Subject: Field robot for vegetable beds

Hello,

We are a growers' cooperative. Hands for weeding are hard to find, so we want to lease robots to our members, ten new ones a year. We need an unmanned, self-propelled tool carrier on four steered wheels. It follows the crop rows by camera and carries light tools on a rear lift. It should come with a spray boom.

The wheel tracks in our beds are 0.9 m apart, centre to centre, and 150 mm wide. Plants up to 60 mm high must pass unharmed under the machine. One pass should spray at least 1.9 m, with the nozzles anywhere from 100 to 300 mm above the ground and 20 litres on board. Other tools weigh up to 150 kg at the lift's pins and run on 12 V.

It should work at 6 km/h, climb 7 degrees with the full load, and turn round on a headland 3.5 m deep with the boom on. There is no mains near the fields, and it must run four hours at a stretch. With the sprayer off it has to pass a 1.3 m gate. With the empty sprayer on, our trailer takes 350 kg.

It lives in rain, dust and mud, and members will repair it in a barn with hand tools. People walk beside it, so they need a stop within reach on both sides and behind. If it is stopped or loses power on a slope, it must stay where it is.

We can pay about 50,000 euros each, with tooling included. We assume you have what any small farm machinery maker has: a fabrication and machine shop, and the usual suppliers of castings, plastics, coatings and electronics.

Kind regards

---

**What the beds and the load ask**

I budget 275 kg for the robot with its empty sprayer. With 150 kg at the pins and 20 kg of spray it weighs 445 kg, or 4,365 N.

- Climb: 4,365 × (sin 7° + 0.1 for rolling) = 970 N.
- The pins lie about 400 mm behind the rear axle and the wheelbase is 900, so the tool takes 150 × 400 / 900 = 67 kg off the front axle. I estimate that 53 kg stay there on the level and about 30 on the climb. Each rear wheel then carries about 210 kg, 2,060 N.
- Side load: a rear tyre that grips with half its load pushes 1,030 N at the ground.

**Four hours away from the mains, and a turn in 3.5 m**

| Choice | Taken | Alternative, and why it loses |
|---|---|---|
| Power | Petrol engine, pump, hydraulic wheel motors | Battery: rolling takes 4,365 × 0.1 × 1.67 = 0.73 kW, about 1.5 kW with losses and electronics, so four hours are 6 kWh. With no mains near, a second pack must be carted to the field. At 500 euros a kWh the two cost 6,000 euros, an eighth of the price. |
| Steering | Each wheel turns on its own, without end | Linked wheels at 40°: the boom's end sweeps a 4.65 m circle. Turning on the spot, it sweeps 2.98 m. |
| Wheel drive | Motor on the frame, shaft down the steering axis | Motor in the wheel: fewer parts, but two main hoses, a brake hose and a lead hang beside each tyre in the mud. |
| Covers | Printed pods and boxes, one vacuum-formed hood | Injection moulding: its tools can't be spread over ten robots a year at this price. |

**Wheels that hang from above**

A wheel can only turn right round if no part of the frame stands beside it, so each leg hangs from an arm over the tyre. Four 60 mm columns carry the arms. The heavy units stand between the wheels on a deck whose top is only 275 mm high. Scallops of radius 238 clear the tyres' 205.

The side push bends the arm with 1,030 × 0.52 = 540 N m, and at the column the weight adds 2,060 × 0.276 = 570. A 4 mm folded tray, an 8 mm doubler and a 4 mm top plate make it a box. Two 32008 taper bearings, 33 mm between their middles, see 1,030 × 0.544 / 0.033 = 17 kN each, against a static rating of about 70.

In the leg, a 6 mm plate with a 4 mm rim carries the wheel and also houses the chain. The inner wheel bearing, a 6205, sees 2.8 kN from the weight and 4.5 from the side push. That is 7.3 kN against a static rating of 7.8, too close on an estimated load: the wheel load has to be weighed, or a stronger bearing fitted.

**Drive down the steering axis**

An orbital motor of 32 cm³ drives a 13:13 chain, a shaft inside the hollow spindle, a pair of mitre gears and a 13:45 chain to the axle.

- Torque: if the light front wheels give nothing, each rear wheel needs 970 / 2 × 0.205 = 99 N m. The drive is rated at 100, with a peak of 130. A robot of 303 kg would need 106, so its weight must be settled, or a larger motor chosen, before release.
- Speed: 6 km/h is 78 rpm at the wheels, so four motors take 4 × 32 × 3.46 × 78 = 35 L/min. The 12 cm³ pump displaces 43 at 3,600 rpm.
- Power: 35 L/min at 105 bar is 6 kW. The engine gives 12.5.
- Holding: each motor has a spring brake of 30 N m, 415 N m at the four wheels. The slope asks 4,365 × sin 7° × 0.205 = 109. The rear pair alone holds 208.

The upper chain wears, so its motor slides in slots, up to 9 mm away from the steering axis from where a new chain sits.

**Steering under load**

Twisting a loaded tyre on the spot takes about 0.5 × 2,060 × 0.035 = 36 N m. A worm gearmotor of 14 N m through an 18:72 gear pair gives 56. On a 7° slope the drive shaft twists the leg with another 109 / 2 / 3.46 = 16. That makes 52 of the 56, too close on an estimate, so turning there has to be tested and may ask for a stronger gearmotor. The worm holds the angle without current. The wheel valves stand open, so the wheels can roll while the legs turn.

**Lift and boom**

Two arms of 330 mm and an equally long top link keep the tool upright. At the level position the load asks 1,472 × 0.33 = 486 N m, and two 3,000 N actuators give 1,030 on a lever of 172 mm. At the top they give 733 on 122 mm, against 357, and at the lower end 1,017 against 484.

Twenty-one nozzles at 105 mm spacing span 2.1 m. They use 4.2 L/min, and the pump gives 5.

The side stop buttons stand on the ends of a bar over the spray tank. If they left with the sprayer, only the rear button and the radio receiver's stop output would remain, so the tank's carrier stays on the robot with its pump and this bar. Over the buttons it measures 1,080 + 2 × 34 = 1,148 mm, less than the guard hoops. Only the tank and the boom come off, once the tank's hose and the boom's hose and leads are unplugged. The buttons' socket has no shorting plug, so the robot can't drive without them.

**Pieces for ten robots a year**

| Pieces | Material | Process, and what it asks |
|---|---|---|
| Deck, skirts, leg plates, lugs, lids | S235; S355 where the load is high; S500MC for the plates of legs and arms | Laser, with brake or rolls: flat or singly curved shapes |
| Columns, end frames, boom | S235 and S355 tube | Sawn, coped, drilled: sleeves at most bolts that cross a tube |
| Spindles, shafts, steering gears | C45 | Turned, ground; gears hobbed |
| Steering housings, gear heads, valve block | Aluminium 6061-T6 | Turned or milled |
| Rim halves | S355, 3 mm | Spun: both halves over one mandrel |
| Pods, boxes, box lids | PA12 | Nylon powder printing, painted to seal |
| Hood | ABS | Vacuum formed: 3° and 10° of draft |
| Fuel tank | HDPE | Rotational moulding: 1.5° of draft from mid-height |
| Gaskets | Foam | Laser |

Engine, pump, motors, chains, bearings, tyres, camera, computer and sprayer fittings are bought as standard items, which also serves the price.

**Hoses and leads**

No hose or wire goes down a leg. Hoses to the rear motors are strapped to the side ties, clear of the engine. A 12 V battery feeds steering, lift and electronics, and the engine's 30 A coil charges it. The tool sockets share a fused 10 A rail.

**Assembly and repair in a barn**

Weld and coat the deck and frames. Fit pump, valve block and tanks, bolt the column frame to the deck, then lower the engine between the columns and bolt on the upper cross. Each leg is built on the bench and pushed up through its housing. Gear, chain, pods, end frames and boom follow, then the hood and the spray tank.

With the hood off and the leads unplugged, eight bolts free the upper cross, so the engine can be lifted out. A steering motor comes out through a hatch under its arm while the leg stays in.

**Check against the brief**

| Target | Verdict |
|---|---|
| Tracks 0.9 m apart, 150 mm wide | Met: 900 mm, tyres 104 wide |
| Follow the rows by camera | To be tested in a crop: a stereo camera looks ahead and 45° down from 1 m up |
| Plants of 60 mm | Met over the asked nozzle range: 76 mm under the lift arms with the nozzles at 100. At the actuators' end switches it would be 61, less what the tyres squash, which can fall short, so the computer stops the lift with the nozzles at 100 on tyres that bear the full sprayer. The gap is still to be measured with 150 kg at the pins |
| Spray 1.9 m; nozzles at 100 to 300 mm; 20 L | Met: 2.1 m; 100 to 341 mm; 20 L |
| 150 kg at the pins; 12 V | Lifting force met by calculation at both ends of the stroke; arms, pins and lugs to be load-tested; 12 V met |
| 6 km/h | Met by calculation: about 7 |
| 7° with full load | To be tested; the computer limits it to 8° |
| Headland 3.5 m | Met on level ground: 2.98 m circle; on a slope, to be tested |
| Four hours | To be tested: 11 L at an assumed 2.4 L/h is 4.6 h; above 2.75 L/h the tank must grow |
| Gate 1.3 m | Met: 1,155 mm over the guard hoops, once the boom is off |
| 350 kg | Met on the 275 kg budget; the pieces may add up to 303, to be weighed |
| Rain, dust, mud; hand tools | To be tested |
| Stops on both sides and behind | Sides: met with the sprayer on or off, as the buttons stay on the robot: 1 m high, 574 mm out from its middle, and so 0.55 m in from the boom's end, within an arm's length. Behind: to be tested, as the button is on the rear box's side, about 0.4 m ahead of the boom; if that is too far, another must go behind the tank |
| Stays put on a slope | Met by calculation: 415 against 109 N m |
| 50,000 euros | Not costed: pieces, bought parts and moulds have to be priced before release; the engine, the standard drive parts, and the printed and formed covers serve it |

The weak spots stay open. The first two still need their tests, and the cooperative has yet to say whether the others suit it:

- Fully laden, the robot would rear on a climb of about 17°, so starts and stops are also held to 1 m/s². The stop button brakes harder, so the computer holds it to 0.2 m/s when it backs up with a load. The centre of gravity lies 53 / 445 × 900 = 107 mm ahead of the rear axle and, by the 17°, 350 high, so 366 from where the tyres touch the ground. Backing down 8° leaves 9° before it tips over, and a rise of 366 × (1 − cos 9°) = 4.5 mm. A dead stop from 0.2 m/s can lift it by 0.2² / (2 × 9.81) = 2 mm at most. This is to be tested with a stop while backing down 8°.
- When a rear tyre grips sideways, I estimate up to 315 MPa in leg and arm. S355 yields at 355, a factor of 1.13 where 1.5 is usual, so the arm's tray, doubler and top plate and the leg's plate and rim are of S500MC: 500 / 315 = 1.59, at the same weight. That is little to spare on an estimate, and stronger steel doesn't make welds last longer, so their fatigue has to be worked out before release, and the plates thickened if it fails. The steel must come from a mill that guarantees the tray's bends, with an inside radius of one thickness, and be welded with filler of its own strength. This needs a load test, which must also show that the softer pieces beside them stay within two thirds of their yield, 157 MPa in S235.
- The low deck suits young crops only.
- Other tools have to keep clear of the spray tank's carrier, which stays on over the lift.
- Twenty litres last 4.8 minutes of full spraying.
- The upper chain has no jacking screw; the motor is pushed by hand and bolted tight.

design.py (build123d, millimetres) builds the pieces and their assembly, and ends with product, the parts list, where each made piece names the folder of its shop programs. Its other words: bodies: what moves as one, the first standing still; joins: how the copies of a body hold; joints: a tree, each at 0 in the pose drawn; loops: pins that close a linkage; couples: gears, screws, belts and cables; rolls: how it runs on the floor; cables: drawn only; order: each copy with the way it comes from, and how far; show: about six seconds of the product at work; along: threaded on before the wire is fixed; carries: the load of its use; yearly: how many are made in a year; spec: the ratings, loads, sizes and flows of such a product; drives: what moves each axis; tools: tool points with their payload. Part 1 of 6:

FILE: design.py
"""A petrol-hydraulic tool carrier with four steered wheels, a row camera and a spray boom on its lift."""
import functools
import math

from build123d import *

# The front is -y. In an arm's coordinates the steering axis is z and +x points away from the robot's middle.
# In a leg's, a "station" is the distance from the tyre's middle toward the chain case.

TRACK = 900  # also the wheelbase
CORNER_R = TRACK / math.sqrt(2)
CORNER_ANGLES = (225, 315, 45, 135)  # front right, front left, rear left, rear right
EDGE_BREAK = 0.5  # the cut edges that a hand meets are brushed to this radius on pieces too large to tumble

# Deck
DECK_Z, DECK_T = 275, 3
SKIRT_Z, SKIRT_T = 105, 2.5
DECK_END_R, DECK_SIDE_R, SCALLOP_R = 500, 455, 238
FLARE, FLARE_R = 20, 482  # the side skirts lean out, rolled to this radius
VENT = (130, 12, 160, 95)  # slots in the side skirts: length, height, z, y
FRONT_VENT = (90, 12, 183, 158)  # and in the front skirt: length, height, z, x
BEARER_X, BEARER_H = 104, 140  # two bearers carry the engine from skirt to skirt
WELL_HALF, WELL_Y, WELL_FLOOR_Z = 160, 365, 236  # the silencer's well
STRAP_W, STRAP_T = 22, 1.5

# Frame
COLUMN_R, COLUMN_D, COLUMN_WALL = 360, 60, 2.5
FOOT_T, FOOT_BOLTS = 8, 104
CAP_T, CAP_BOLTS = 8, 42  # the upper cross is bolted on, so that the engine lifts out
CROSS_Z, CROSS_W, CROSS_WALL, CROSS_END = 690, 30, 2, 395
TUBE_W, TUBE_WALL = 25, 2  # ties, braces and mast legs
SLEEVES = {5: (8, 1), 6: (10, 1.5), 8: (12, 1.5), 10: (14, 1.5)}  # welded into a tube and dressed flush, so that its bolt can't crush it: diameter and wall
SLEEVE_HOLE = {5: 8.2, 6: 10.2, 8: 12.2, 10: 14}  # the largest sleeve is knocked into its hole
PLUG_GRIP = 0.08  # a tube's plug has ribs 0.5 over the bore, which fold as it is knocked in; it is drawn smooth
TIE_AT, TIE_L = 312, 480
TRAY_Z, TRAY_T, TRAY_W, TRAY_NOSE, TRAY_WEBS, TRAY_TAIL = 512, 4, 152, 80, 30, 322
DOUBLER_T, DOUBLER_TAIL = 8, 56  # welded between the tray's webs, it takes the leg's bending moment
DOUBLER_PRONG = (270, 9, 6)  # two prongs run on along the webs, welded all the way, past the openings in the floor: end, width and root radius
HATCH_T, HATCH_SCREWS = 2, ((-66, -56), (-66, 56), (-145, 45), (-235, 10))  # the steering motor comes out through the tray's floor
MOTOR_PLATE_Z, MOTOR_PLATE_T, MOTOR_PLATE_FRONT = 576, 4, 54
MOTOR_PLATE_TIP = (7, 40)  # its front corners run out along the webs as far as the steering axis: width and root radius
HOOP_D, HOOP_Z, HOOP_OUT, HOOP_IN = 12, 513.5, 58, 110
HOOP_R = TRAY_W / 2 - 2 * TRAY_T + math.sqrt((2 * TRAY_T + HOOP_D / 2) ** 2 - (TRAY_Z + 2 * TRAY_T - HOOP_Z) ** 2)
BOSS_D = 20
ANTENNA_Z, ANTENNA_POST_D, ANTENNA_THREAD = 800, 16, (8, 15)

# Pods and hood
POD_Z, POD_R, POD_L, POD_HALF, POD_WALL, POD_EDGE = 520, 85, 174, 93, 2.5, 9
POD_TOP = (35, 646, 550)  # the hollow top: x and z of its lowest line, radius
POD_LEDGE = (28, 5, 512, 538)  # start, step, bottom, top
POD_NOTCH = (46, 532)  # in one ledge, at the hood: length and top
POD_SCREWS, POD_SCREW_Z = (-55, -115), 530
PAD_T, PAD_MARGIN = 1.5, 11
HOOD_WALL, HOOD_EDGE = 2.5, 8
HOOD_RIM_Z, HOOD_TOP_Z, HOOD_DOME_R = 535, 866, 800
HOOD_SHELF_Z, HOOD_SHELF_R = 742, 1900
HOOD_END, HOOD_STEP_END = 460, 440  # where the lobes of the two storeys end
HOOD_SKIRT, HOOD_DRAFT = (745, 432), 3  # hollow flank: its centre and its radius at the rim
HOOD_STEP, HOOD_STEP_DRAFT = (605, 326), 10
HOOD_ARCH_HALF, HOOD_ARCHES = 225, ((0, 40), (90, 40), (180, 40), (270, 85))  # direction and rise
HOOD_GATE = (164, 112)  # width and height of the opening behind each pod
HOOD_WELL_Z, HOOD_WELL_W, HOOD_WELL_L, HOOD_HOLE = 735, 38, 16, 9

# Steering
TAPER = (40, 68, 19, 14.5)  # bearing 32008: bore, outside, width, width of the cup
TAPER_Z = (518, 551)  # undersides of the lower and the upper bearing
SEAL = (50, 68, 8)
HOUSING_Z, HOUSING_TOP, HOUSING_D, HOUSING_SPIGOT = 509, 565, 80, 78
HOUSING_FLANGE, HOUSING_PCD = (114, 12), 96
SPINDLE_FLANGE, SPINDLE_PCD, SPINDLE_TOP, SPINDLE_BORE = (104, 9), 82, 612, 25
RING_D, RING_H = 64, 12  # magnetic ring of the angle sensor
READER_SCREWS, STANDOFF_L = ((50, -14), (50, 14)), 30
MODULE, GEAR_TEETH, PINION_TEETH, BACKLASH = 2, 72, 18, 0.12
GEAR_Z = TAPER_Z[1] + TAPER[2] + RING_H
GEAR_L, GEAR_FACE, GEAR_HUB, GEAR_HOLES = 20, 14, 56, (6, 28, 96)
PINION_X = -MODULE * (GEAR_TEETH + PINION_TEETH) / 2
PINION_Z, PINION_L, PINION_BORE = 585, 20, 14
WORM_PILOT, WORM_SCREWS = 24, [(28 * math.cos(math.radians(a)), 28 * math.sin(math.radians(a))) for a in (80, 180, 280)]
WORM_BOX, WORM_CAN = (80, 40), (56, 45, 140, -28, -28)  # the can: diameter, from and to along -x, y, z
WORM_TRAVEL, WORM_SLIDE = 2, 9  # the steering motor slides to set the gears' play, and further to come out

# Wheel drive
PITCH, ROLLER, TOOTH_W = 12.7, 8.51, 7.2  # chain ISO 606 08B-1
SMALL_TEETH, BIG_TEETH, POD_LINKS, LEG_LINKS = 13, 45, 44, 70
SPROCKET_L, SHAFT_END, SHAFT_COLLAR, CROSS_COLLAR = 20, 16, 20, 22
POD_CHAIN_C = (POD_LINKS - SMALL_TEETH) * PITCH / 2
LEG_CHAIN_C = 251.5  # a new chain has 1 mm of slack
KING_TURN = 18  # the king shaft's keys, from the arm's middle line
MOTOR_WAY = 180 + KING_TURN - 360 / SMALL_TEETH
MOTOR_AT = (POD_CHAIN_C * math.cos(math.radians(MOTOR_WAY)), POD_CHAIN_C * math.sin(math.radians(MOTOR_WAY)))
MOTOR_D, MOTOR_L, MOTOR_PILOT, MOTOR_PCD = 60, 150, 31.5, 45
SEAT_T, SEAT_EDGE, SEAT_BOSS = 4, 9, (14, 16)  # the motor's seat slides on its four bosses to tighten the chain
SEAT_SLACK, SEAT_TAKE_UP = 2, 9  # its travel toward the steering axis to close a new chain, and away from it as the chain wears
SEAT_TRAVEL, SEAT_SHIFT = SEAT_SLACK + SEAT_TAKE_UP, (SEAT_TAKE_UP - SEAT_SLACK) / 2
SEAT_WAY = 180 - MOTOR_WAY  # from the chain's line; the slots run along the arm, clear of the tray's bend
SEAT_HOLES = ((-20, -40), (-40, 24), (34, -24), (34, 24))  # out of the motor's way; the inner rear one stands aside, so that the seat clears the column
SEAT_Z = MOTOR_PLATE_Z + MOTOR_PLATE_T + SEAT_BOSS[1]
COVER_X, COVER_L, COVER_Z, COVER_T, COVER_DEPTHS = -255, 85, 643, 1.5, (87, 58)  # over the motor's sprocket; depth of its sides and of its back
COVER_NOTCH = (10, 48)  # depth and width; the column stands in it
COVER_SCREWS, COVER_SCREW_Z = (-232, -190), 566
MITRE_MODULE, MITRE_TEETH, MITRE_BACK, MITRE_L = 3, 20, 37, 21
B6003, B6903, B6203, B6205 = (17, 35, 10, 22.8), (17, 30, 7, 21.2), (17, 40, 12, 24.4), (25, 52, 15, 33.6)  # sealed, play C3: bore, outside, width, over the inner ring
KEY_5, KEY_8, KEY_8_SHORT, KEY_INCH = (5, 5, 18, 3), (8, 7, 28, 4), (8, 7, 18, 4), (6.35, 6.35, 25, 3.6)  # DIN 6885: width, height, length, depth in the shaft
SLIP, GRIP, END_GAP = 0.03, 0.01, 0.5  # a shaft under its hub, over its bearing, and short of its end washer
CUP_GRIP, SEAT_GRIP = 0.02, 0.01  # a housing under a taper cup, N7, and under a shaft's fixed bearing, M7
SEAT_SLIDE, END_FLOAT = 0.01, 0.3  # the shaft's other bearing floats: its seat is over size, H7, and its shoulder stands back
SMALL_WASHER, BIG_WASHER = (22, 2, 6.6), (34, 3, 9)  # outside, thickness, hole

# Legs and wheels
AXLE_Z, TYRE_W, LUG_H, LUGS = 205, 104, 13, 16
BEAD_D, RIM_D, RIM_HALF, RIM_T = 202, 228, 40, 3  # rim for an 8 inch tyre
RIM_PCD, RIM_BOLTS = 164, 8  # they hold the two halves together, on the hub or off it
CROSS_SHAFT_Z = AXLE_Z + LEG_CHAIN_C
HEAD_TOP, HEAD_W, HEAD_H, HEAD_NOSE = 497, 104, 78, 52
HEAD_BORE, SLEEVE_BORE, HEAD_THREAD = 66, 69, (8, 18)
HEAD_SCREWS = [(a * 22, b * 38) for a in (-1, 1) for b in (-1, 1)]
PLATE_AT, PLATE_T = 66, 6  # station and thickness of the leg plate; with the rim welded to it, it carries the wheel
CASE_DEPTH, CASE_WALL, LID_T = 41, 4, 1.5
CASE_GAP, CASE_GASKET_W = 2, 8  # the rim stops short of the lid, whose foam gasket it squeezes
CASE = ((0, 0, 118), (85, 95, 214), (273, -28, 25), (273, 30, 25), (200, 312, -250))  # circles that the case is bent round; x runs up from the axle
CASE_BOSSES_X, CASE_BOSS_D, CASE_EAR_D = (-63, 85, 225), 10, 14  # the lid's screws go into three ribs outside each flank
CASE_DRAIN, CASE_PLUG_HOLE, CASE_PLUG_SQUEEZE = (-108, 0), 8.5, 0.5  # rubber plugs shut the drain and the tensioner's spare holes
CASE_BOSS_THREAD = (5, 11)
BEARING_OUT = 72  # station of the outer bearings' faces
SLEEVE_D, BIG_SPROCKET_L = 50, 30
AXLE_IN, AXLE_HOUSING_D, AXLE_FLANGE, AXLE_PCD = 10, 62, (98, 10), 80
AXLE_SEAL, AXLE_SEAL_AT, AXLE_NOSE_D = (40, 52, 5), 4, 58  # a lip seal in the housing's nose runs on the hub
AXLE_COLLAR, HUB_L, HUB_BOSS, HUB_FLANGE, WHEEL_PCD = 30, 30, AXLE_SEAL[0], (100, 8), 76
ROLLER_D, ROLLER_WALL, TENSIONER_L, TENSIONER_COLLAR = 40, 3, 28, 2  # an eccentric, turned by a tommy bar, presses a roller on the chain
TENSIONER_THROW, TENSIONER_ALONG, TENSIONER_PLAY = 10, 120, 0.5
TENSIONER_STEPS = (15, 30)  # two more holes for its bolt give the roller 50 mm of travel
TENSIONER_HOLES, WHEEL_HOLE = ((TENSIONER_THROW, 8.5), (-TENSIONER_THROW, 6)), 9  # x and diameter: for the bolt and for the bar
VALVE_AT, VALVE_HOLE = 22, 11.5

# Engine, pump and tanks
CRANK_Y, ENGINE_BOLTS, CRANK_D = -30, 180, 25.4
PULLEY_D, PULLEY_Z, PULLEY_L, BELT_L = 112, 215, 32, 800
PUMP_Y, PUMP_BOLTS, PUMP_SHAFT = CRANK_Y - (BELT_L - math.pi * PULLEY_D) / 2, 106, 16
MANIFOLD, MANIFOLD_Y = (160, 80, 50), -373
MANIFOLD_STATIONS, GALLERY_Z, GALLERY_D, GALLERY_L = (-52.5, -17.5, 17.5, 52.5), 20, 14, 135
PORT_A_Y, GALLERY_P_Y, GALLERY_T_Y, MANIFOLD_SCREWS = -22, 2, 25, ((-35, -27), (35, -27))
SILENCER_Y, SILENCER_BOLTS = 418, 160
OIL_TANK, OIL_TANK_X, OIL_TANK_BOLTS = (90, 240, 150), -240, 180
COOLER, COOLER_FAN, COOLER_AT, COOLER_BOLTS = (170, 45, 170), (150, 24), (140, -205), 104
BATTERY, BATTERY_X, BATTERY_STOP = (90, 205, 162), -360, (70, 40)
SWITCH_AT, SWITCH_BOLTS = (145, -435), 44
TANK_X, TANK_R, TANK_HALF, TANK_H, TANK_WALL, TANK_DRAFT = 262, 440, 200, 192, 3.5, 1.5
TANK_NECK, TANK_NECK_AT, TANK_OUTLET_AT, TANK_STRAP_ANGLES = (50, 20), (372, -135), (292, 0), (-9, 9)
TANK_HOLES = (36, 12)  # for the neck and the outlet

# End frames
POST_X, POST_D, POST_WALL = 186, 32, 3
POST_Y = math.sqrt((DECK_END_R + POST_D / 2) ** 2 - POST_X ** 2)
POST_ANGLE = math.degrees(math.atan2(POST_X, POST_Y))
FRONT_POST, FRONT_BOLTS_Z = (105, 492), (122, 245)
REAR_POST, REAR_BOLTS_Z, CARRIER_BOLT_Z = (95, 615), (152, 218), 590
BRACE_Z = TRAY_Z - 1.5 * TUBE_W
FRONT_RAIL_Z, REAR_RAIL_Z = 397.5, 385
GUARD_D, GUARD_Z = 16, 187
CRADLE_Y, CRADLE_Z, CRADLE_TOP, CRADLE_T = -612, 165, 340, 2
LOW_BOX, LOW_BOX_X, LOW_BOX_Z = (140, 112, 64), 86, 252
BULKHEAD_Y = CRADLE_Y + LOW_BOX[2]
TOP_BOX, TOP_BOX_Z = (322, 102, 82), 316
TOP_BOX_Y = CRADLE_Y + CRADLE_T + 1 + TOP_BOX[1] / 2
MAST_FOOT_X, MAST_HEAD_X, APEX_Z, APEX_T, MAST_TOP = 105, 14, 690, 6, 965
MAST_BOLTS_Z = (915, 945)
CAMERA, CAMERA_AT, CAMERA_PITCH = (184, 85, 55), (-525, 1028), 45
CAMERA_BOLTS = ((-6, -42), (-30, -42))  # along the line of sight and above it, from the camera's middle
CAMERA_CHEEK_T = 3
REAR_BOX, REAR_BOX_Z, UPRIGHT_X, UPRIGHT = (260, 135, 88), 578, 110, (35, 5)
REAR_BOX_Y = POST_Y + TUBE_W / 2 + UPRIGHT[1]
REAR_BOX_SCREWS = [(a * UPRIGHT_X, b * 48) for a in (-1, 1) for b in (-1, 1)]
SOCKET_PITCH = 45
SOCKETS = [(SOCKET_PITCH * i, y) for y in (22, -26) for i in range(-2, 3)]

# Boxes and their contents
BOX_WALL, BOX_EDGE, BOX_LID_T, LID_RIB = 3, 6, 3, (2.5, 10)
LID_LIP, LONG_LID_LIP, LONG_LID = (2, 2.5), (3, 10), 200  # width and depth; a lid over that length has the deep lip, and a screw in the middle of each long side
GASKET_T, REBATE, BOX_LEDGE = 3, (1.5, 2), 2.5  # foam in a rebate (width in the wall, depth) that a ledge widens
CONTROLLER_BOX, CONTROLLER_R, CONTROLLER_Z, CONTROLLER_EARS, EAR_T = (116, 100, 42), 248, 640, 66, 4
CONTROLLERS = ((0, 1), (1, 1), (2, 1), (3, 1), (1, -1), (2, -1))  # corner and side: four wheels, engine, lift
BOSS_Z, BOX_POST_IN = 10, 7  # boards and units stand on bosses; the lid's screws go into corner posts
BOARD, BOARD_CORNER, BOARD_HOLES = (96, 82, 1.6), 6, [(a * 42, b * 32) for a in (-1, 1) for b in (-1, 1)]
HEADER, PLUG, LATCH = (38, 26, 14), (35, 33, 11), (9, 5)  # the latch: width, and height over the plug
SOCKET_PINS = [(5.7 * (k - 2.5), y - BOARD[1] / 2) for y in (16, 21.5) for k in range(6)]  # Mega-Fit, 2 x 6
SOCKET_PEGS = [(x, y - 7.3) for x, y in (SOCKET_PINS[0], SOCKET_PINS[5])]
LOW_UNIT, COMPUTER, GPS_UNIT, FUSE_BLOCK, CONTACTOR = (50, 52, 25), (90, 96, 62), (90, 52, 28), (44, 100, 45), (40, 52, 45)  # PC/104 boards are 90 x 96
LOW_MODULES, LOW_GLAND = ((-32, -8), (32, -8)), (0, 38)
COMPUTER_AT, GPS_AT = (-62, 0), (100, -4)
TOP_GLANDS, TOP_GLAND_Z = (-137, 17, 42, 67, 137), 28
REAR_GLANDS = [(x, -44) for x in (-70, -30, -5, 20, 45, 70)] + [(x, -19) for x in (-17.5, 7.5, 57.5)]
LIFT_GLANDS = ((90, 26), (-50, 26))  # in the rear box's lower wall: x and z
FUSE_BOX_AT, CONTACTOR_AT, STOP_AT = (20, 31), (-72, 20), (-30, 48)
HORN_R = 120
HOSES_ON_TIE, LEADS_ON_TIE, BRAKE_HOSE_ON_TIE = ((-18, 6), (-18, -6)), ((-8, 16), (0, 16), (8, 16)), (0, -15.5)  # outward and up from the middle of a side tie
CABLE_TIE, CABLE_TIES_Y = (7.6, 1.8), (-110, 110)  # they keep hoses and leads off the engine

# Lift
PIVOT, ARM_L, ARM_ANGLE = (525, 115), 330, 8
ARM_T, ARM_H, ARM_CRANK, ARM_SPLAY, ARM_BEND_R = 10, 44, 62, 160, 12
ARM_EYE = (ARM_L / 2, 50)  # where the actuator pulls
ACTUATOR_X, ACTUATOR_TOP = POST_X + ARM_SPLAY / 2, (545, 520)
ACTUATOR_SHUT, ACTUATOR_STROKE, ACTUATOR_EYE, TAB_T = 265, 135, 26, 10  # the end switches stop the nozzles 85 over the ground, and the top link 12 short of the tank's shelf; the computer already stops the nozzles at 100
LUG_T, FORK, PIN_D, SMALL_PIN_D = 6, POST_D, 16, 10
BUSH = (24, 30, 31)  # seat, collar, length
LINK_H = 36
HITCH = (PIVOT[0] + ARM_L * math.cos(math.radians(ARM_ANGLE)), PIVOT[1] + ARM_L * math.sin(math.radians(ARM_ANGLE)))
HITCH_X, HITCH_RISE = POST_X + ARM_SPLAY, REAR_RAIL_Z - PIVOT[1]

# Sprayer
BOOM_AT, BOOM_D, BOOM_WALL, BOOM_L = (935, 275), 75, 1.5, 2240
STAY_D, STAY_Z, STAY_POST_X, STAY_END_X, STAY_FOOT, STAY_BEND_R = 12, 455, 680, 1050, 40, 30
PIPE_W, PIPE_WALL, PIPE_L, PIPE_DROP, PIPE_CAP_T = 16, 3, 2140, 68, 6
NOZZLE_PITCH, NOZZLES, NOZZLE_L, FEED_X = 105, 21, 36, -700
HANGERS_X, HANGER_T = (-1000, -580, -160, 160, 580, 1000), 3
JUNCTION_X, JUNCTION_SCREWS, JUNCTION_PILOT = -700, 112, 2.3
CARRIER_LEG_D, CARRIER_LEG = 25, (560, 800)
CHEEK_T, CHEEK_Z, CHEEK_TOP, CHEEK_REAR, CHEEK_FLANGE = 2.5, 640, 963, 745, 40
CHEEK_X, CHEEK_Y = POST_X + CARRIER_LEG_D / 2, POST_Y - CARRIER_LEG_D / 2  # their inner faces
SHELF_Z, SHELF_Y = 690, 498
SPRAY_TANK, SPRAY_TANK_Y, SPRAY_STRAP_X = (380, 220, 250), 622, (-110, 110)
SHELF_LIPS, SPRAY_PUMP_AT, SPRAY_PUMP_BOLTS = (20, 62), (-100, 650), 76
TOP_BAR_Y, TOP_BAR_L, REGULATOR_BOLTS, REGULATOR_FOOT_T = 585, 1080, 104, 4  # with its stop buttons, the bar is no wider than the guard hoops, so it stays on at a gate
STOP_RISE, STOP_PLATE_T, STOP_HOLE = 32, 3, 22.5  # a stop button stands over each end of the top bar
LEAD_ON_BAR, BAR_TIES_X = (0, 14.5), (330, 420)

UP = (Align.CENTER, Align.CENTER, Align.MIN)
DOWN = (Align.CENTER, Align.CENTER, Align.MAX)
ALONG_X, ALONG_Y = Rot(0, 90, 0), Rot(-90, 0, 0)  # turn z onto that axis
AGAINST_X, AGAINST_Y, AGAINST_Z = Rot(0, -90, 0), Rot(90, 0, 0), Rot(180, 0, 0)
COARSE = {3: 0.5, 4: 0.7, 5: 0.8, 6: 1, 8: 1.25, 10: 1.5, 12: 1.75}


# ---------------------------------------------------------------- sketches and features that many pieces share
def sind(angle):
    return math.sin(math.radians(angle))


def cosd(angle):
    return math.cos(math.radians(angle))


def tand(angle):
    return math.tan(math.radians(angle))


def polar(r, angle, centre=(0, 0)):
    return (centre[0] + r * cosd(angle), centre[1] + r * sind(angle))


def circle_of(pcd, count, start=0):
    return [polar(pcd / 2, start + 360 * k / count) for k in range(count)]


def outline(corners, plane=Plane.XY):
    """A polygon; a third number rounds that corner."""
    with BuildSketch(plane) as sketch:
        with BuildLine():
            Polyline(*[c[:2] for c in corners], close=True)
        make_face()
        for x, y, radius in (c for c in corners if len(c) > 2):
            fillet(sketch.vertices().sort_by_distance((x, y, 0))[0], radius)
    return sketch.sketch


def rounded(w, h, radius):
    with BuildSketch() as sketch:
        RectangleRounded(w, h, radius)
    return sketch.sketch


def strip(line, t, radius, plane=Plane.XY):
    """The section of a bent sheet: t thick to the left of the line, with that inside radius."""
    points = [Vector(p) for p in line]
    ways = [(b - a).normalized() for a, b in zip(points, points[1:])]
    near, far = [], []
    for p, before, after in zip(points, ways[:1] + ways, ways + ways[-1:]):
        q = p + Vector(0, 0, 1).cross(before + after) * t / (1 + before.dot(after))
        turn = before.cross(after).Z
        radii = [(), ()] if abs(turn) < 1e-6 else [(radius + t,), (radius,)][::1 if turn > 0 else -1]
        near.append((p.X, p.Y, *radii[0]))
        far.append((q.X, q.Y, *radii[1]))
    return outline(near + far[::-1], plane)


def wrapped(circles, grow=0, plane=Plane.XY):
    """What a band encloses that runs counter-clockwise round circles (x, y, radius); a negative radius presses it in."""
    rings = [(x, y, r + grow) for x, y, r in circles]
    normals = [math.degrees(math.atan2(b[1] - a[1], b[0] - a[0]) - math.acos((a[2] - b[2]) / math.dist(a[:2], b[:2]))) for a, b in zip(rings, rings[1:] + rings[:1])]
    with BuildSketch(plane) as sketch:
        with BuildLine():
            for k, (x, y, r) in enumerate(rings):
                start, end, after = normals[k - 1], normals[k], rings[(k + 1) % len(rings)]
                sweep_angle = (end - start) % 360 - 360 * (r < 0)
                ThreePointArc(*[polar(r, start + sweep_angle * f, (x, y)) for f in (0, 0.5, 1)])
                Line(polar(r, end, (x, y)), polar(after[2], end, after))
        make_face()
    return sketch.sketch


def turned(outside, inside=(), edge=0.5):
    """The half section of a round piece. outside and inside are steps (diameter, from z, to z); corners that stand out are chamfered."""
    side = lambda steps: [(d / 2, z) for d, z0, z1 in steps for z in (z0, z1)]
    points = side(outside) + (side(inside) or [(0, outside[0][1]), (0, outside[-1][2])])[::-1]
    corners = []
    for a, b, c in zip(points[-1:] + points, points, points[1:] + points[:1]):
        before, after = Vector(b) - Vector(a), Vector(c) - Vector(b)
        if edge and b[0] and before.cross(after).Z > 0 and min(before.length, after.length) > 2.5 * edge:
            corners += [tuple(Vector(b) - before.normalized() * edge)[:2], tuple(Vector(b) + after.normalized() * edge)[:2]]
        else:
            corners.append(b)
    return outline(corners, Plane.XZ)


def drilled(d, depth):
    """A blind hole down from z = 0, with the drill's point."""
    with BuildPart() as hole:
        revolve(outline([(0, 0), (0, -depth - 0.3 * d), (d / 2, -depth), (d / 2, 0)], Plane.XZ), Axis.Z)
    return hole.part


def tapped(d, depth):
    """A blind coarse thread down from z = 0, drilled three pitches deeper."""
    with BuildPart() as hole:
        add(drilled(round(d - COARSE[d] + 0.01, 1), depth + 3 * COARSE[d]))
        Cylinder(d / 2, depth, align=DOWN)
    return hole.part


def key_seat(key, shaft_d, z):
    """The keyway in a shaft along z, on its +x side."""
    with BuildPart() as seat:
        with BuildSketch(Plane.YZ.offset(shaft_d / 2 - key[3])):
            with Locations((0, z)):
                SlotOverall(key[2], key[0], rotation=90)
        extrude(amount=key[1])
    return seat.part


def keyway_top(key, bore):
    return bore / 2 - key[3] + key[1] + 0.3


def keyway(key, bore):
    """The keyway through a hub along z, on its +x side."""
    with BuildPart() as way:
        Box(keyway_top(key, bore), key[0], 400, align=(Align.MIN, Align.CENTER, Align.CENTER))
    return way.part


def box_tube(w, wall, length):
    """Square tube along x, about its middle."""
    with BuildPart() as tube:
        with BuildSketch(Plane.YZ):
            RectangleRounded(w, w, wall + 1)
            RectangleRounded(w - 2 * wall, w - 2 * wall, 1, mode=Mode.SUBTRACT)
        extrude(amount=length / 2, both=True)
    return tube.part


def pipe(d, wall, z0, z1):
    with BuildPart() as tube:
        with BuildSketch(Plane.XY.offset(z0)):
            Circle(d / 2)
            Circle(d / 2 - wall, mode=Mode.SUBTRACT)
        extrude(amount=z1 - z0)
    return tube.part


def flat(shape, t, holes=()):
    """A plate of that outline on z = 0, with round holes (x, y, diameter)."""
    with BuildPart() as plate:
        with BuildSketch():
            add(shape)
            for x, y, d in holes:
                with Locations((x, y)):
                    Circle(d / 2, mode=Mode.SUBTRACT)
        extrude(amount=t, dir=(0, 0, 1))
    return plate.part


def broken(sheet, t, radius, free=lambda edge: True):
    """A piece of sheet t thick with its free cut edges rounded; bolt holes stay square. Radius 0 gives it as the laser cuts it."""
    if not radius:
        return sheet
    with BuildPart() as piece:
        add(sheet)
        normals = {}
        for face in piece.faces():
            for edge in face.edges():
                normals.setdefault(edge, []).append(face.normal_at(edge @ 0.5))
        square = [edge for edge, pair in normals.items() if abs(pair[0].dot(pair[-1])) < 0.5]
        holes = [edge for face in piece.faces() for wire in face.inner_wires() if wire.length < 100 for edge in wire.edges()]
        fillet([edge for edge in square if edge not in holes and abs(edge.length - t) > 0.02 * t and free(edge)], radius)
    return piece.part


def sized(points, d):
    return [(x, y, d) for x, y in points]


def arm_place(angle):
    return Rot(0, 0, angle) * Pos(CORNER_R, 0, 0)


def spot(place, x=0, y=0, z=0):
    return tuple(round(v, 3) for v in (place * Pos(x, y, z)).position)


def heading(place, x, y, z):
    return tuple(round(v, 6) for v in (place * Pos(x, y, z)).position - place.position)


# ---------------------------------------------------------------- deck
SKIRT_TOP = DECK_Z - DECK_T
WHEEL_CENTRES = [polar(CORNER_R, angle) for angle in CORNER_ANGLES]
FOOT_HOLES = [spot(Rot(0, 0, angle), COLUMN_R, side * FOOT_BOLTS / 2)[:2] for angle in CORNER_ANGLES for side in (-1, 1)]
ENGINE_HOLES = [(a * ENGINE_BOLTS / 2, CRANK_Y + b * ENGINE_BOLTS / 2) for a in (-1, 1) for b in (-1, 1)]
PUMP_HOLES = [(a * PUMP_BOLTS / 2, PUMP_Y) for a in (-1, 1)]
MANIFOLD_HOLES = [(x, MANIFOLD_Y + y) for x, y in MANIFOLD_SCREWS]
OIL_TANK_HOLES = [(OIL_TANK_X, a * OIL_TANK_BOLTS / 2) for a in (-1, 1)]
COOLER_HOLES = [(COOLER_AT[0] + a * COOLER_BOLTS / 2, COOLER_AT[1]) for a in (-1, 1)]
SWITCH_HOLES = [(SWITCH_AT[0] + a * SWITCH_BOLTS / 2, SWITCH_AT[1]) for a in (-1, 1)]
TANK_STRAP_IN = (TANK_X - STRAP_W / 2 * sind(TANK_STRAP_ANGLES[1])) / cosd(TANK_STRAP_ANGLES[1])


def make_deck_top(edge_break=EDGE_BREAK):
    with BuildPart() as deck:
        with BuildSketch():
            Circle(DECK_END_R)
            Rectangle(600, 2 * DECK_END_R + 2, mode=Mode.INTERSECT)
            Circle(DECK_SIDE_R)
            with Locations(*WHEEL_CENTRES):
                Circle(SCALLOP_R, mode=Mode.SUBTRACT)
            with Locations((0, WELL_Y + 100)):
                RectangleRounded(2 * WELL_HALF, 200, 3, mode=Mode.SUBTRACT)
            with Locations((0, CRANK_Y)):
                Circle(30, mode=Mode.SUBTRACT)
            with Locations((0, PUMP_Y)):  # the pump slides to tighten its belt
                SlotCenterToCenter(16, 50.4, rotation=90, mode=Mode.SUBTRACT)
            with Locations(*PUMP_HOLES):
                SlotCenterToCenter(16, 9, rotation=90, mode=Mode.SUBTRACT)
            with Locations(*FOOT_HOLES, *ENGINE_HOLES, *MANIFOLD_HOLES, *OIL_TANK_HOLES, *COOLER_HOLES):
                Circle(4.5, mode=Mode.SUBTRACT)
            with Locations(*SWITCH_HOLES):
                Circle(3.3, mode=Mode.SUBTRACT)
            slots = [Rot(0, 0, a) * Pos(x, 0) for a in TANK_STRAP_ANGLES for x in (TANK_STRAP_IN - 2, TANK_R + 2)]
            with Locations(*slots, *[(BATTERY_X + a * (BATTERY[0] / 2 + 2), 0) for a in (-1, 1)]):
                RectangleRounded(4, STRAP_W + 4, 1.5, mode=Mode.SUBTRACT)
        extrude(amount=DECK_T)
    rim = deck.faces().sort_by(Axis.Z)[-1].outer_wire()
    return broken(deck.part, DECK_T, edge_break, lambda edge: rim.distance_to(edge @ 0.5) < edge_break)


def flare_plane():
    """Its z is the axis that the skirt on +x is rolled about."""
    out = Vector(cosd(FLARE), 0, sind(FLARE))
    return Plane(Vector(DECK_SIDE_R, 0, SKIRT_TOP) - out * FLARE_R, out, (-sind(FLARE), 0, cosd(FLARE)))


def skirt_face(room, radius):
    """The face of the deck's room that is rolled to that radius."""
    return max((f for f in room.faces().filter_by(GeomType.CYLINDER) if abs(f.radius - radius) < 0.01), key=lambda f: (round(f.area), f.center().Y))


@functools.cache
def deck_room():
    """The room inside the skirts, on the +x side and at the rear."""
    with BuildPart() as room:
        with Locations(flare_plane()):
            Cylinder(FLARE_R - SKIRT_T, 1200, rotation=(0, 0, 180))
        with Locations((0, 0, SKIRT_Z)):
            Box(600, TRACK, SKIRT_TOP - SKIRT_Z, align=(Align.MIN, Align.CENTER, Align.MIN), mode=Mode.INTERSECT)
        with BuildSketch(Plane.XY.offset(SKIRT_Z)):
            Circle(DECK_END_R - SKIRT_T)
            with Locations((0, DECK_END_R / 2)):
                Rectangle(600, DECK_END_R, mode=Mode.INTERSECT)
        extrude(amount=SKIRT_TOP - SKIRT_Z)
        for centre, angle in list(zip(WHEEL_CENTRES, CORNER_ANGLES))[1:]:
            with Locations(centre):
                Cylinder(SCALLOP_R + SKIRT_T, 2 * DECK_Z, rotation=(0, 0, angle), mode=Mode.SUBTRACT)
    return room.part


def off_the_seams(edge):
    """A skirt's lower edge and vents, and its outer edges below the deck; the others are welded."""
    low = edge.bounding_box().max.Z < WELL_FLOOR_Z - SKIRT_T
    return low or (edge.center().Z < SKIRT_TOP - 2 * SKIRT_T and deck_room().distance_to(edge @ 0.5) > SKIRT_T / 2)


def make_side_skirt(edge_break=EDGE_BREAK):
    length, height, z, y = VENT
    with BuildPart() as cut:
        with Locations((400, 0, SKIRT_TOP - SKIRT_T * sind(FLARE))):
            Box(300, 600, 10, align=UP)
        with BuildSketch(Plane.YZ.offset(400)):
            with Locations((-y, z), (y, z)):
                SlotOverall(length, height)
        extrude(amount=200)
    with BuildPart() as skirt:
        thicken(skirt_face(deck_room(), FLARE_R - SKIRT_T) - cut.part, SKIRT_T)
    return broken(skirt.part, SKIRT_T, edge_break, off_the_seams)


def make_left_scallop(edge_break=EDGE_BREAK):
    with BuildPart() as skirt:
        thicken(skirt_face(deck_room(), SCALLOP_R + SKIRT_T), SKIRT_T)
    return broken(skirt.part, SKIRT_T, edge_break, off_the_seams)


def make_right_scallop(edge_break=EDGE_BREAK):
    with BuildPart() as skirt:
        add(make_left_scallop(edge_break))
        mirror(about=Plane.YZ, mode=Mode.REPLACE)
    return skirt.part


def post_bolts(heights):
    """Where the end frames are bolted to the rear skirt; z points out of the deck."""
    return [Rot(0, 0, side * POST_ANGLE) * Pos(0, DECK_END_R, z) * ALONG_Y for side in (-1, 1) for z in heights]


def end_skirt(face, bolts):
    with BuildPart() as skirt:
        thicken(face, SKIRT_T)
        with Locations(*post_bolts(bolts)):
            Cylinder(5.5, 20, mode=Mode.SUBTRACT)
    return skirt.part


def make_front_skirt(edge_break=EDGE_BREAK):
    length, height, z, x = FRONT_VENT
    with BuildPart() as vents:
        with BuildSketch(Plane.XZ.offset(-400)):
            with Locations((-x, z), (x, z)):
                SlotOverall(length, height)
        extrude(amount=-200)
    skirt = end_skirt(skirt_face(deck_room(), DECK_END_R - SKIRT_T) - vents.part, FRONT_BOLTS_Z)
    return broken(skirt, SKIRT_T, edge_break, off_the_seams)


def make_rear_skirt(edge_break=EDGE_BREAK):
    reach = 1.2 * DECK_END_R / math.sqrt(DECK_END_R ** 2 - WELL_HALF ** 2)
    with BuildPart() as skirt:
        add(end_skirt(skirt_face(deck_room(), DECK_END_R - SKIRT_T), REAR_BOLTS_Z))
        extrude(outline([(0, 0), (WELL_HALF * reach, 1.2 * DECK_END_R), (-WELL_HALF * reach, 1.2 * DECK_END_R)], Plane.XY.offset(WELL_FLOOR_Z)), 60, mode=Mode.SUBTRACT)
    return broken(skirt.part, SKIRT_T, edge_break, off_the_seams)


def make_silencer_well():
    t, half, high = SKIRT_T, WELL_HALF + SKIRT_T, SKIRT_TOP - WELL_FLOOR_Z + SKIRT_T
    start, end = WELL_Y + t, math.sqrt((DECK_END_R - t) ** 2 - half ** 2)
    with BuildPart() as well:
        extrude(strip([(-half, high), (-half, 0), (half, 0), (half, high)], t, t, Plane.XZ.offset(-start)), start - end)
        extrude(strip([(WELL_Y - t, high), (WELL_Y - t, 0), (start + 20, 0)], t, t, Plane.YZ), WELL_HALF - 2 * t, both=True)
        with BuildSketch():
            Circle(DECK_END_R - t)
            with Locations((0, end + 40)):
                Rectangle(2 * (WELL_HALF - 5 * t), 100, mode=Mode.INTERSECT)
        extrude(amount=t)
        with Locations((-SILENCER_BOLTS / 2, SILENCER_Y), (SILENCER_BOLTS / 2, SILENCER_Y)):
            Cylinder(4.5, 4 * t, mode=Mode.SUBTRACT)
    return well.part


def make_bearer(edge_break=EDGE_BREAK):
    """Its x runs to the rear, where it passes under the silencer's well; y = 0 is the deck's underside."""
    end = math.sqrt((DECK_END_R - SKIRT_T) ** 2 - (BEARER_X + DECK_T / 2) ** 2)
    well, floor = WELL_Y - SKIRT_T, WELL_FLOOR_Z - SKIRT_T - SKIRT_TOP
    bearer = flat(outline([(-end, 0), (-end, -BEARER_H), (end, -BEARER_H), (end, floor), (well, floor, 2 * SKIRT_T), (well, 0)]), DECK_T)
    return broken(bearer, DECK_T, edge_break, lambda edge: edge.center().Y < DECK_T - BEARER_H)


def make_battery_stop():
    w, high = BATTERY_STOP
    return flat(outline([(-w / 2, 0), (w / 2, 0), (w / 2, high, 8), (-w / 2, high, 8)]), DECK_T)


# ---------------------------------------------------------------- frame
COLUMN_X = COLUMN_R - CORNER_R
COLUMN_L = CROSS_Z - CAP_T - DECK_Z - FOOT_T
BOSS_L = HOOD_WELL_Z - HOOD_WALL - CROSS_Z - CROSS_W
CONTROLLER_BOLTS_R = (CONTROLLER_R - CONTROLLER_EARS / 2, CONTROLLER_R + CONTROLLER_EARS / 2)
CROSS_ARM_L = CROSS_END - CROSS_W / 2
TIE_HOLES = [(-POST_X, SLEEVE_HOLE[8]), (POST_X, SLEEVE_HOLE[8])]
TRAY_THREADS = [(x, POD_SCREW_Z - TRAY_Z) for x in POD_SCREWS] + [(x, COVER_SCREW_Z - TRAY_Z) for x in COVER_SCREWS]
MOTOR_SPOT = Pos(*MOTOR_AT) * Rot(0, 0, MOTOR_WAY - 180)  # x runs along the chain, toward the steering axis
MOTOR_SLOT = Pos(MOTOR_AT[0] - SEAT_SHIFT, MOTOR_AT[1])  # the middle of the motor's travel
MOTOR_HOLES = circle_of(MOTOR_PCD, 3)
WORM_HOLES = [(PINION_X + x, y) for x, y in WORM_SCREWS]
WORM_OUT_X = PINION_X - WORM_SLIDE
HOUSING_HOLES = circle_of(HOUSING_PCD, 6, 30)
HOUSING_CUTS = [(0, 0, HOUSING_SPIGOT + 0.3), *sized(HOUSING_HOLES, 6.6)]
CAP_HOLES = [(-CAP_BOLTS / 2, 0), (CAP_BOLTS / 2, 0)]


def make_column():
    return pipe(COLUMN_D, COLUMN_WALL, 0, COLUMN_L)


def make_column_foot():
    shape = wrapped([(0, -FOOT_BOLTS / 2, 12), (0, FOOT_BOLTS / 2, 12)]) + Circle(COLUMN_D / 2 + 6)
    return flat(shape, FOOT_T, [(0, 0, 40), (0, -FOOT_BOLTS / 2, 8), (0, FOOT_BOLTS / 2, 8)])


def make_column_cap():
    return flat(Circle(COLUMN_D / 2 + 5), CAP_T, sized(CAP_HOLES, 8))


def make_arm_tray():
    half, high = TRAY_W / 2, MOTOR_PLATE_Z - TRAY_Z
    can_d, _, can_l, can_y, _ = WORM_CAN
    with BuildPart() as tray:
        extrude(strip([(-half, high), (-half, 0), (half, 0), (half, high)], TRAY_T, TRAY_T, Plane.YZ.offset(-TRAY_TAIL)), TRAY_TAIL + TRAY_WEBS)
        with BuildSketch():  # the nose closes the pod from below
            Circle(TRAY_NOSE)
            Rectangle(2 * TRAY_NOSE + 2, TRAY_W - 5 * TRAY_T, mode=Mode.INTERSECT)
        extrude(amount=TRAY_T)
        for x, y, d in [*HOUSING_CUTS, (COLUMN_X, 0, COLUMN_D + 0.3), *sized(HATCH_SCREWS, 5)]:
            with Locations((x, y)):
                Cylinder(d / 2, 2 * TRAY_T, mode=Mode.SUBTRACT)
        with BuildSketch():
            with Locations(MOTOR_SLOT):
                SlotCenterToCenter(SEAT_TRAVEL, MOTOR_D + 1)
            with Locations((WORM_OUT_X, 0)):  # the opening for the steering motor
                Circle(WORM_BOX[0] / 2 + 1.5)
            with Locations((WORM_OUT_X + 24, can_y + 2)):
                RectangleRounded(can_l + 26, can_d + 8, 15, align=(Align.MAX, Align.CENTER))
        extrude(amount=TRAY_T, mode=Mode.SUBTRACT)
        with Locations(*[Pos(x, 0, z) * ALONG_Y for x, z in TRAY_THREADS]):
            Cylinder(2, TRAY_W, mode=Mode.SUBTRACT)
    return tray.part


def make_tray_doubler():
    width, (end, prong, root) = TRAY_W - 4 * TRAY_T, DOUBLER_PRONG
    with BuildSketch() as shape:
        Circle(TRAY_NOSE - TRAY_T)
        Rectangle(end, TRAY_W, align=(Align.MAX, Align.CENTER))
        Rectangle(2 * end, width, mode=Mode.INTERSECT)
        with Locations((-DOUBLER_TAIL, 0)):
            RectangleRounded(end, width - 2 * prong, root, align=(Align.MAX, Align.CENTER), mode=Mode.SUBTRACT)
        with Locations(MOTOR_SLOT):
            SlotCenterToCenter(SEAT_TRAVEL, MOTOR_D + 1, mode=Mode.SUBTRACT)
    return flat(shape.sketch, DOUBLER_T, HOUSING_CUTS)


def make_hatch():
    """It keeps clear of the column, the tie and the wheel motor."""
    with BuildSketch() as shape:
        add(outline([(-53, -66, 6), (-53, 66, 6), (-154, 66, 6), (-154, 18), (-244, 18, 6), (-244, -51), (-229, -66)]))
        with Locations(MOTOR_SLOT):
            SlotCenterToCenter(SEAT_TRAVEL, MOTOR_D + 2, mode=Mode.SUBTRACT)
    return flat(shape.sketch, HATCH_T, sized(HATCH_SCREWS, 5.5))


def make_motor_plate():
    half, (tip, root) = TRAY_W / 2 - 1, MOTOR_PLATE_TIP
    with BuildSketch() as shape:
        add(outline([(-TRAY_TAIL, -half, 3), (0, -half, 3), (0, half, 3), (-TRAY_TAIL, half, 3)]))
        with Locations((-MOTOR_PLATE_FRONT, 0)):
            RectangleRounded(TRAY_W, 2 * (half - tip), root, align=(Align.MIN, Align.CENTER), mode=Mode.SUBTRACT)
        with Locations(((PINION_X + WORM_OUT_X) / 2, 0)):  # the steering motor's shaft slides in here
            SlotCenterToCenter(WORM_SLIDE, 17, mode=Mode.SUBTRACT)
        for x, y, d in [(PINION_X, 0, WORM_PILOT + 0.3), *sized(WORM_HOLES, 6.6)]:
            with Locations((x, y)):
                SlotCenterToCenter(WORM_TRAVEL, d, mode=Mode.SUBTRACT)
        with Locations(MOTOR_SLOT):
            SlotCenterToCenter(SEAT_TRAVEL, MOTOR_D + 1, mode=Mode.SUBTRACT)
    return flat(shape.sketch, MOTOR_PLATE_T, [(COLUMN_X, 0, COLUMN_D + 0.3)])


def make_seat_boss():
    return flat(Circle(SEAT_BOSS[0] / 2), SEAT_BOSS[1], [(0, 0, 6)])


def make_motor_seat():
    inner_rear, outer_rear, inner_front, outer_front = SEAT_HOLES
    rear_ends = [polar(-SEAT_SLACK, SEAT_WAY, at) for at in (outer_rear, inner_rear)]
    front_ends = [polar(SEAT_TAKE_UP, SEAT_WAY, at) for at in (inner_rear, inner_front, outer_front, outer_rear)]
    with BuildSketch() as shape:
        add(wrapped([(x, y, SEAT_EDGE) for x, y in rear_ends + front_ends]))
        with Locations(*[polar(SEAT_SHIFT, SEAT_WAY, at) for at in SEAT_HOLES]):
            SlotCenterToCenter(SEAT_TRAVEL, 6.6, rotation=SEAT_WAY, mode=Mode.SUBTRACT)
    return flat(shape.sketch, SEAT_T, [(0, 0, MOTOR_PILOT + 0.3), *sized(MOTOR_HOLES, 6.6)])


def make_chain_cover():
    """From the middle of its upper rear edge."""
    t, half, (side, back) = COVER_T, TRAY_W / 2 + COVER_T, COVER_DEPTHS
    with BuildPart() as cover:
        extrude(strip([(half, -side), (half, 0), (-half, 0), (-half, -side)], t, t, Plane.YZ.offset(2 * t)), COVER_L - 2 * t, dir=(1, 0, 0))
        extrude(strip([(20, 0), (0, 0), (0, -back)], t, t, Plane.XZ), half - 3 * t, both=True)
        extrude(rounded(2 * COVER_NOTCH[0], COVER_NOTCH[1], 2 * t), -back, mode=Mode.SUBTRACT)
        with Locations(*[Pos(x - COVER_X, 0, COVER_SCREW_Z - COVER_Z) * ALONG_Y for x in COVER_SCREWS]):
            Cylinder(2.25, 2 * half, mode=Mode.SUBTRACT)
    return cover.part


def make_guard_hoop():
    with BuildPart() as hoop:
        with BuildLine() as path:
            Line((-HOOP_IN, -HOOP_R), (HOOP_OUT, -HOOP_R))
            ThreePointArc((HOOP_OUT, -HOOP_R), (HOOP_OUT + HOOP_R, 0), (HOOP_OUT, HOOP_R))
            Line((HOOP_OUT, HOOP_R), (-HOOP_IN, HOOP_R))
        with BuildSketch(Plane.YZ.offset(-HOOP_IN)):
            with Locations((-HOOP_R, 0)):
                Circle(HOOP_D / 2)
        sweep(path=path.wire())
    return hoop.part


def cross_drilled(tube, holes, axis):
    """A tube with holes (x, diameter) straight through it."""
    with BuildPart() as piece:
        add(tube)
        for x, d in holes:
            with Locations(Pos(x, 0, 0) * axis):
                Cylinder(d / 2, 100, mode=Mode.SUBTRACT)
    return piece.part


def make_tie():
    return cross_drilled(box_tube(TUBE_W, TUBE_WALL, TIE_L), TIE_HOLES, Rot(0, 0, 0))

CROSS_BEAM_HOLES = [(side * r, SLEEVE_HOLE[5]) for side in (-1, 1) for r in CONTROLLER_BOLTS_R] + [(-HORN_R, SLEEVE_HOLE[5])]
CROSS_ARM_HOLES = [(r - CROSS_END + CROSS_ARM_L / 2, SLEEVE_HOLE[5]) for r in CONTROLLER_BOLTS_R]
CROSS_BEAM_CAP_HOLES = [(side * (COLUMN_R + x), SLEEVE_HOLE[8]) for side in (-1, 1) for x, y in CAP_HOLES]
CROSS_ARM_CAP_HOLES = [(COLUMN_R + x - CROSS_END + CROSS_ARM_L / 2, SLEEVE_HOLE[8]) for x, y in CAP_HOLES]


def make_cross_beam():
    return cross_drilled(cross_drilled(box_tube(CROSS_W, CROSS_WALL, 2 * CROSS_END), CROSS_BEAM_HOLES, ALONG_Y), CROSS_BEAM_CAP_HOLES, Rot(0, 0, 0))


def make_cross_arm():
    return cross_drilled(cross_drilled(box_tube(CROSS_W, CROSS_WALL, CROSS_ARM_L), CROSS_ARM_HOLES, ALONG_Y), CROSS_ARM_CAP_HOLES, Rot(0, 0, 0))


def make_cross_sleeve():
    return pipe(*SLEEVES[8], 0, CROSS_W)


def make_tube_sleeve():
    return pipe(*SLEEVES[8], 0, TUBE_W)


def make_beam_sleeve():
    return pipe(*SLEEVES[5], 0, CROSS_W)


def make_hood_boss():
    return flat(Circle(BOSS_D / 2), BOSS_L, [(0, 0, 8)])


ANTENNA_POST_L = ANTENNA_Z - CROSS_Z - CROSS_W


def make_antenna_post():
    with BuildPart() as post:
        Cylinder(ANTENNA_POST_D / 2, ANTENNA_POST_L, align=UP)
        with Locations((0, 0, ANTENNA_POST_L)):
            add(tapped(*ANTENNA_THREAD), mode=Mode.SUBTRACT)
    return post.part


# ---------------------------------------------------------------- pods, hood and fuel tank
def pod_plan(inset, tail):
    """The pod from above: a round nose, and sides that widen toward the hood."""
    with BuildSketch() as plan:
        add(wrapped([(0, 0, POD_R), (-2 * POD_L, 0, 2 * POD_HALF - POD_R)], -inset))
        with Locations((-tail - 200, 0)):
            Rectangle(400, 400, mode=Mode.SUBTRACT)
    return plan.sketch


def pod_crown(radius):
    """The air above the pod's hollow top."""
    with BuildPart() as air:
        with Locations(Pos(POD_TOP[0], 0, POD_TOP[1] + POD_TOP[2]) * ALONG_Y):
            Cylinder(radius, 300)
    return air.part


def pod_body(inset, low):
    with BuildPart() as body:
        with Locations((0, 0, low)):
            add(flat(pod_plan(inset, POD_L + 30), 220))
        add(pod_crown(POD_TOP[2] + inset), mode=Mode.SUBTRACT)
        fillet([e for e in body.faces().sort_by(Axis.Z)[-1].edges() if e.center().X > -POD_L - 29], POD_EDGE - inset)
    return body.part


def make_pod():
    start, step, low, high = POD_LEDGE
    with BuildPart() as pod:
        add(pod_body(0, POD_Z))
        with BuildSketch(Plane.XY.offset(low)):  # a ledge along each side covers the hoop's ends
            add(pod_plan(-step, POD_L))
            with Locations((200 - start, 0)):
                Rectangle(400, 400, mode=Mode.SUBTRACT)
        extrude(amount=high - low)
        chamfer([e for e in pod.edges() if abs(e.center().Z - high) < 0.01 and abs(e.center().Y) > POD_R + step], step - 2)
        add(pod_body(POD_WALL, POD_Z - 1), mode=Mode.SUBTRACT)
        with Locations((0, 0, low)):
            add(flat(pod_plan(POD_WALL - step, POD_L + 1), POD_Z + 1 - low), mode=Mode.SUBTRACT)
        with Locations((-POD_L - 50, 0, POD_Z)):
            Box(100, 300, 500, mode=Mode.SUBTRACT)
        with BuildPart(mode=Mode.PRIVATE) as guard:  # an end wall and two lips keep fingers from the gears
            with Locations((-POD_L, 0, POD_Z + 1)):
                Box(POD_WALL, 300, 300, align=(Align.MIN, Align.CENTER, Align.MIN))
            with Locations((-POD_L, 0, high)):
                Box(POD_L - start, 300, POD_WALL, align=(Align.MIN, Align.CENTER, Align.MIN))
            add(pod_body(1, POD_Z), mode=Mode.INTERSECT)
            with Locations((0, 0, COVER_Z + 1)):
                Box(3 * POD_L, TRAY_W + 2 * COVER_T + 2, 300, align=DOWN, mode=Mode.SUBTRACT)
        add(guard.part)
        with Locations((6 - start, 0, low)):
            Box(12, 300, 20, align=UP, mode=Mode.SUBTRACT)
        with Locations((POD_NOTCH[0] - POD_L, -POD_HALF, POD_NOTCH[1])):
            Box(2 * POD_NOTCH[0], 40, 40, align=(Align.MAX, Align.CENTER, Align.MAX), mode=Mode.SUBTRACT)
        for x in POD_SCREWS:
            with Locations(*[Pos(x, side * TRAY_W / 2, POD_SCREW_Z) * turn for side, turn in ((1, ALONG_Y), (-1, AGAINST_Y))]):
                Cylinder(7, POD_R - TRAY_W / 2 + 2 - x * (POD_HALF - POD_R) / POD_L, align=UP)
                Cylinder(2.4, 40, align=UP, mode=Mode.SUBTRACT)
                with Locations((0, 0, 8)):
                    Cylinder(4.5, 40, align=UP, mode=Mode.SUBTRACT)
    return pod.part


def make_pod_pad():
    with BuildPart() as patch:
        with Locations((0, 0, POD_Z)):
            add(flat(pod_plan(PAD_MARGIN, POD_L - 3), 220))
        add(pod_crown(POD_TOP[2]), mode=Mode.SUBTRACT)
    with BuildPart() as pad:
        thicken(patch.faces().sort_by(Axis.Z)[-1], PAD_T)
    return pad.part


def hood_tier(top, dome, flank, draft, end, inset, low):
    """One storey of the hood: a dome, hollowed on four sides and cut square at the four lobes."""
    high = top + 10
    radius = lambda z: flank[1] + inset / cosd(draft) + (z - HOOD_RIM_Z) * tand(draft)
    with BuildPart() as tier:
        with Locations((0, 0, low)):
            Box(2 * HOOD_END, 2 * HOOD_END, high - low, align=UP)
        with Locations((0, 0, top - dome)):
            Sphere(dome - inset, rotation=(0, 90, 0), mode=Mode.INTERSECT)
        with Locations((0, 0, low - 1)), PolarLocations(flank[0], 4):
            Cone(radius(low - 1), radius(high), high - low + 1, align=UP, mode=Mode.SUBTRACT)
        with Locations((0, 0, HOOD_RIM_Z)), PolarLocations(end, 4, 45), Locations(Rot(0, -HOOD_DRAFT, 0) * Pos(100 - inset, 0, 0)):
            Box(200, 400, 900, mode=Mode.SUBTRACT)
        fillet([e for e in tier.edges() if e.center().Z > low + 1], HOOD_EDGE - inset)
    return tier.part


def sharp_edges(part, above):
    """The edges over that height whose two faces don't blend."""
    faces = {}
    for face in part.faces():
        for edge in face.edges():
            faces.setdefault(edge, []).append(face)
    bent = lambda e, pair: len(pair) == 2 and pair[0].normal_at(e @ 0.5).dot(pair[1].normal_at(e @ 0.5)) < 0.95
    return [e for e, pair in faces.items() if e.length > 0.01 and e.center().Z > above and bent(e, pair)]


@functools.cache
def hood_body(inset, low):
    """All that lies under the hood's skin (inset 0) or under its inside (inset one wall)."""
    with BuildPart() as wells:
        with BuildSketch(Plane.XY.offset(HOOD_WELL_Z - inset)):
            with PolarLocations(COLUMN_R + HOOD_WELL_L / 2, 4, 45):
                SlotCenterToCenter(HOOD_WELL_L, HOOD_WELL_W + 2 * inset * tand(45 - HOOD_STEP_DRAFT / 2))
        extrude(amount=90, taper=-HOOD_STEP_DRAFT)
        fillet(wells.edges().group_by(Axis.Z)[0], 6 + inset)
    with BuildPart() as body:
        add(hood_tier(HOOD_TOP_Z, HOOD_DOME_R, HOOD_STEP, HOOD_STEP_DRAFT, HOOD_STEP_END, inset, HOOD_SHELF_Z - 80))
        add(hood_tier(HOOD_SHELF_Z, HOOD_SHELF_R, HOOD_SKIRT, HOOD_DRAFT, HOOD_END, inset, low))
        fillet(sharp_edges(body.part, low + 1), HOOD_EDGE + inset)
        add(wells.part, mode=Mode.SUBTRACT)
        fillet(sharp_edges(body.part, HOOD_WELL_Z), 6 - inset)
    return body.part


def make_hood():
    with BuildPart() as hood:
        add(hood_body(0, HOOD_RIM_Z))
        add(hood_body(HOOD_WALL, HOOD_RIM_Z - 15), mode=Mode.SUBTRACT)
        for turn, rise in HOOD_ARCHES:
            radius = (HOOD_ARCH_HALF ** 2 + rise ** 2) / (2 * rise)
            with Locations(Rot(0, 0, turn) * Pos(345, 0, HOOD_RIM_Z + rise - radius) * ALONG_X):
                Cylinder(radius, 110, mode=Mode.SUBTRACT)
        with Locations((0, 0, HOOD_RIM_Z - 1)), PolarLocations(HOOD_END, 4, 45):
            Box(40, HOOD_GATE[0], HOOD_GATE[1] + 1, align=UP, mode=Mode.SUBTRACT)
        with Locations((0, 0, HOOD_WELL_Z)), PolarLocations(COLUMN_R, 4, 45):
            Cylinder(HOOD_HOLE / 2, 20, mode=Mode.SUBTRACT)
    return hood.part


def tank_body(inset):
    with BuildPart() as body:
        with BuildSketch(Plane.XY.offset(TANK_H / 2)) as plan:
            with BuildLine():
                corner = math.sqrt((TANK_R - inset) ** 2 - (TANK_HALF - inset) ** 2)
                Polyline((corner, TANK_HALF - inset), (TANK_X + inset, TANK_HALF - inset), (TANK_X + inset, inset - TANK_HALF), (corner, inset - TANK_HALF))
                ThreePointArc((corner, inset - TANK_HALF), (TANK_R - inset, 0), (corner, TANK_HALF - inset))
            make_face()
            fillet(plan.vertices(), 28 - inset)
        extrude(amount=TANK_H / 2 - inset, taper=TANK_DRAFT)
        fillet(body.edges().group_by(Axis.Z)[-1], 14 - inset)
        mirror(about=Plane.XY.offset(TANK_H / 2))
    return body.part


def make_fuel_tank():
    with BuildPart() as tank:
        add(tank_body(0))
        add(tank_body(TANK_WALL), mode=Mode.SUBTRACT)
        for at, d in zip((TANK_NECK_AT, TANK_OUTLET_AT), TANK_HOLES):
            with Locations((*at, TANK_H)):
                Cylinder(d / 2, 12, mode=Mode.SUBTRACT)
    return tank.part


# ---------------------------------------------------------------- steering
SPINDLE_Z = CROSS_SHAFT_Z + MITRE_BACK
NUT_Z = GEAR_Z + GEAR_L
HOUSING_SEAT_Z = TRAY_Z + TRAY_T + DOUBLER_T
SPINDLE_HOLES = [polar(SPINDLE_PCD / 2, angle) for angle in (60, 120, 240, 300)]
SPINDLE_KEY_Z = GEAR_Z + 1 + KEY_8_SHORT[2] / 2


def lowered(steps, z):
    return [(d, z0 - z, z1 - z) for d, z0, z1 in steps]


def make_steering_housing():
    flange_top, shoulder = HOUSING_SEAT_Z + HOUSING_FLANGE[1], TAPER_Z[0] + TAPER[2]
    outside = [(HOUSING_SPIGOT, HOUSING_Z, HOUSING_SEAT_Z), (HOUSING_FLANGE[0], HOUSING_SEAT_Z, flange_top), (HOUSING_D, flange_top, HOUSING_TOP)]
    inside = [(TAPER[1] - CUP_GRIP, HOUSING_Z, shoulder), (TAPER[1] - 8, shoulder, TAPER_Z[1]), (TAPER[1] - CUP_GRIP, TAPER_Z[1], HOUSING_TOP)]
    with BuildPart() as housing:
        revolve(turned(lowered(outside, HOUSING_SEAT_Z), lowered(inside, HOUSING_SEAT_Z)), Axis.Z)
        for x, y, d in sized(HOUSING_HOLES, 6) + sized(READER_SCREWS, 3):
            with Locations((x, y)):
                Cylinder(d / 2, HOUSING_FLANGE[1], align=UP, mode=Mode.SUBTRACT)
    return housing.part
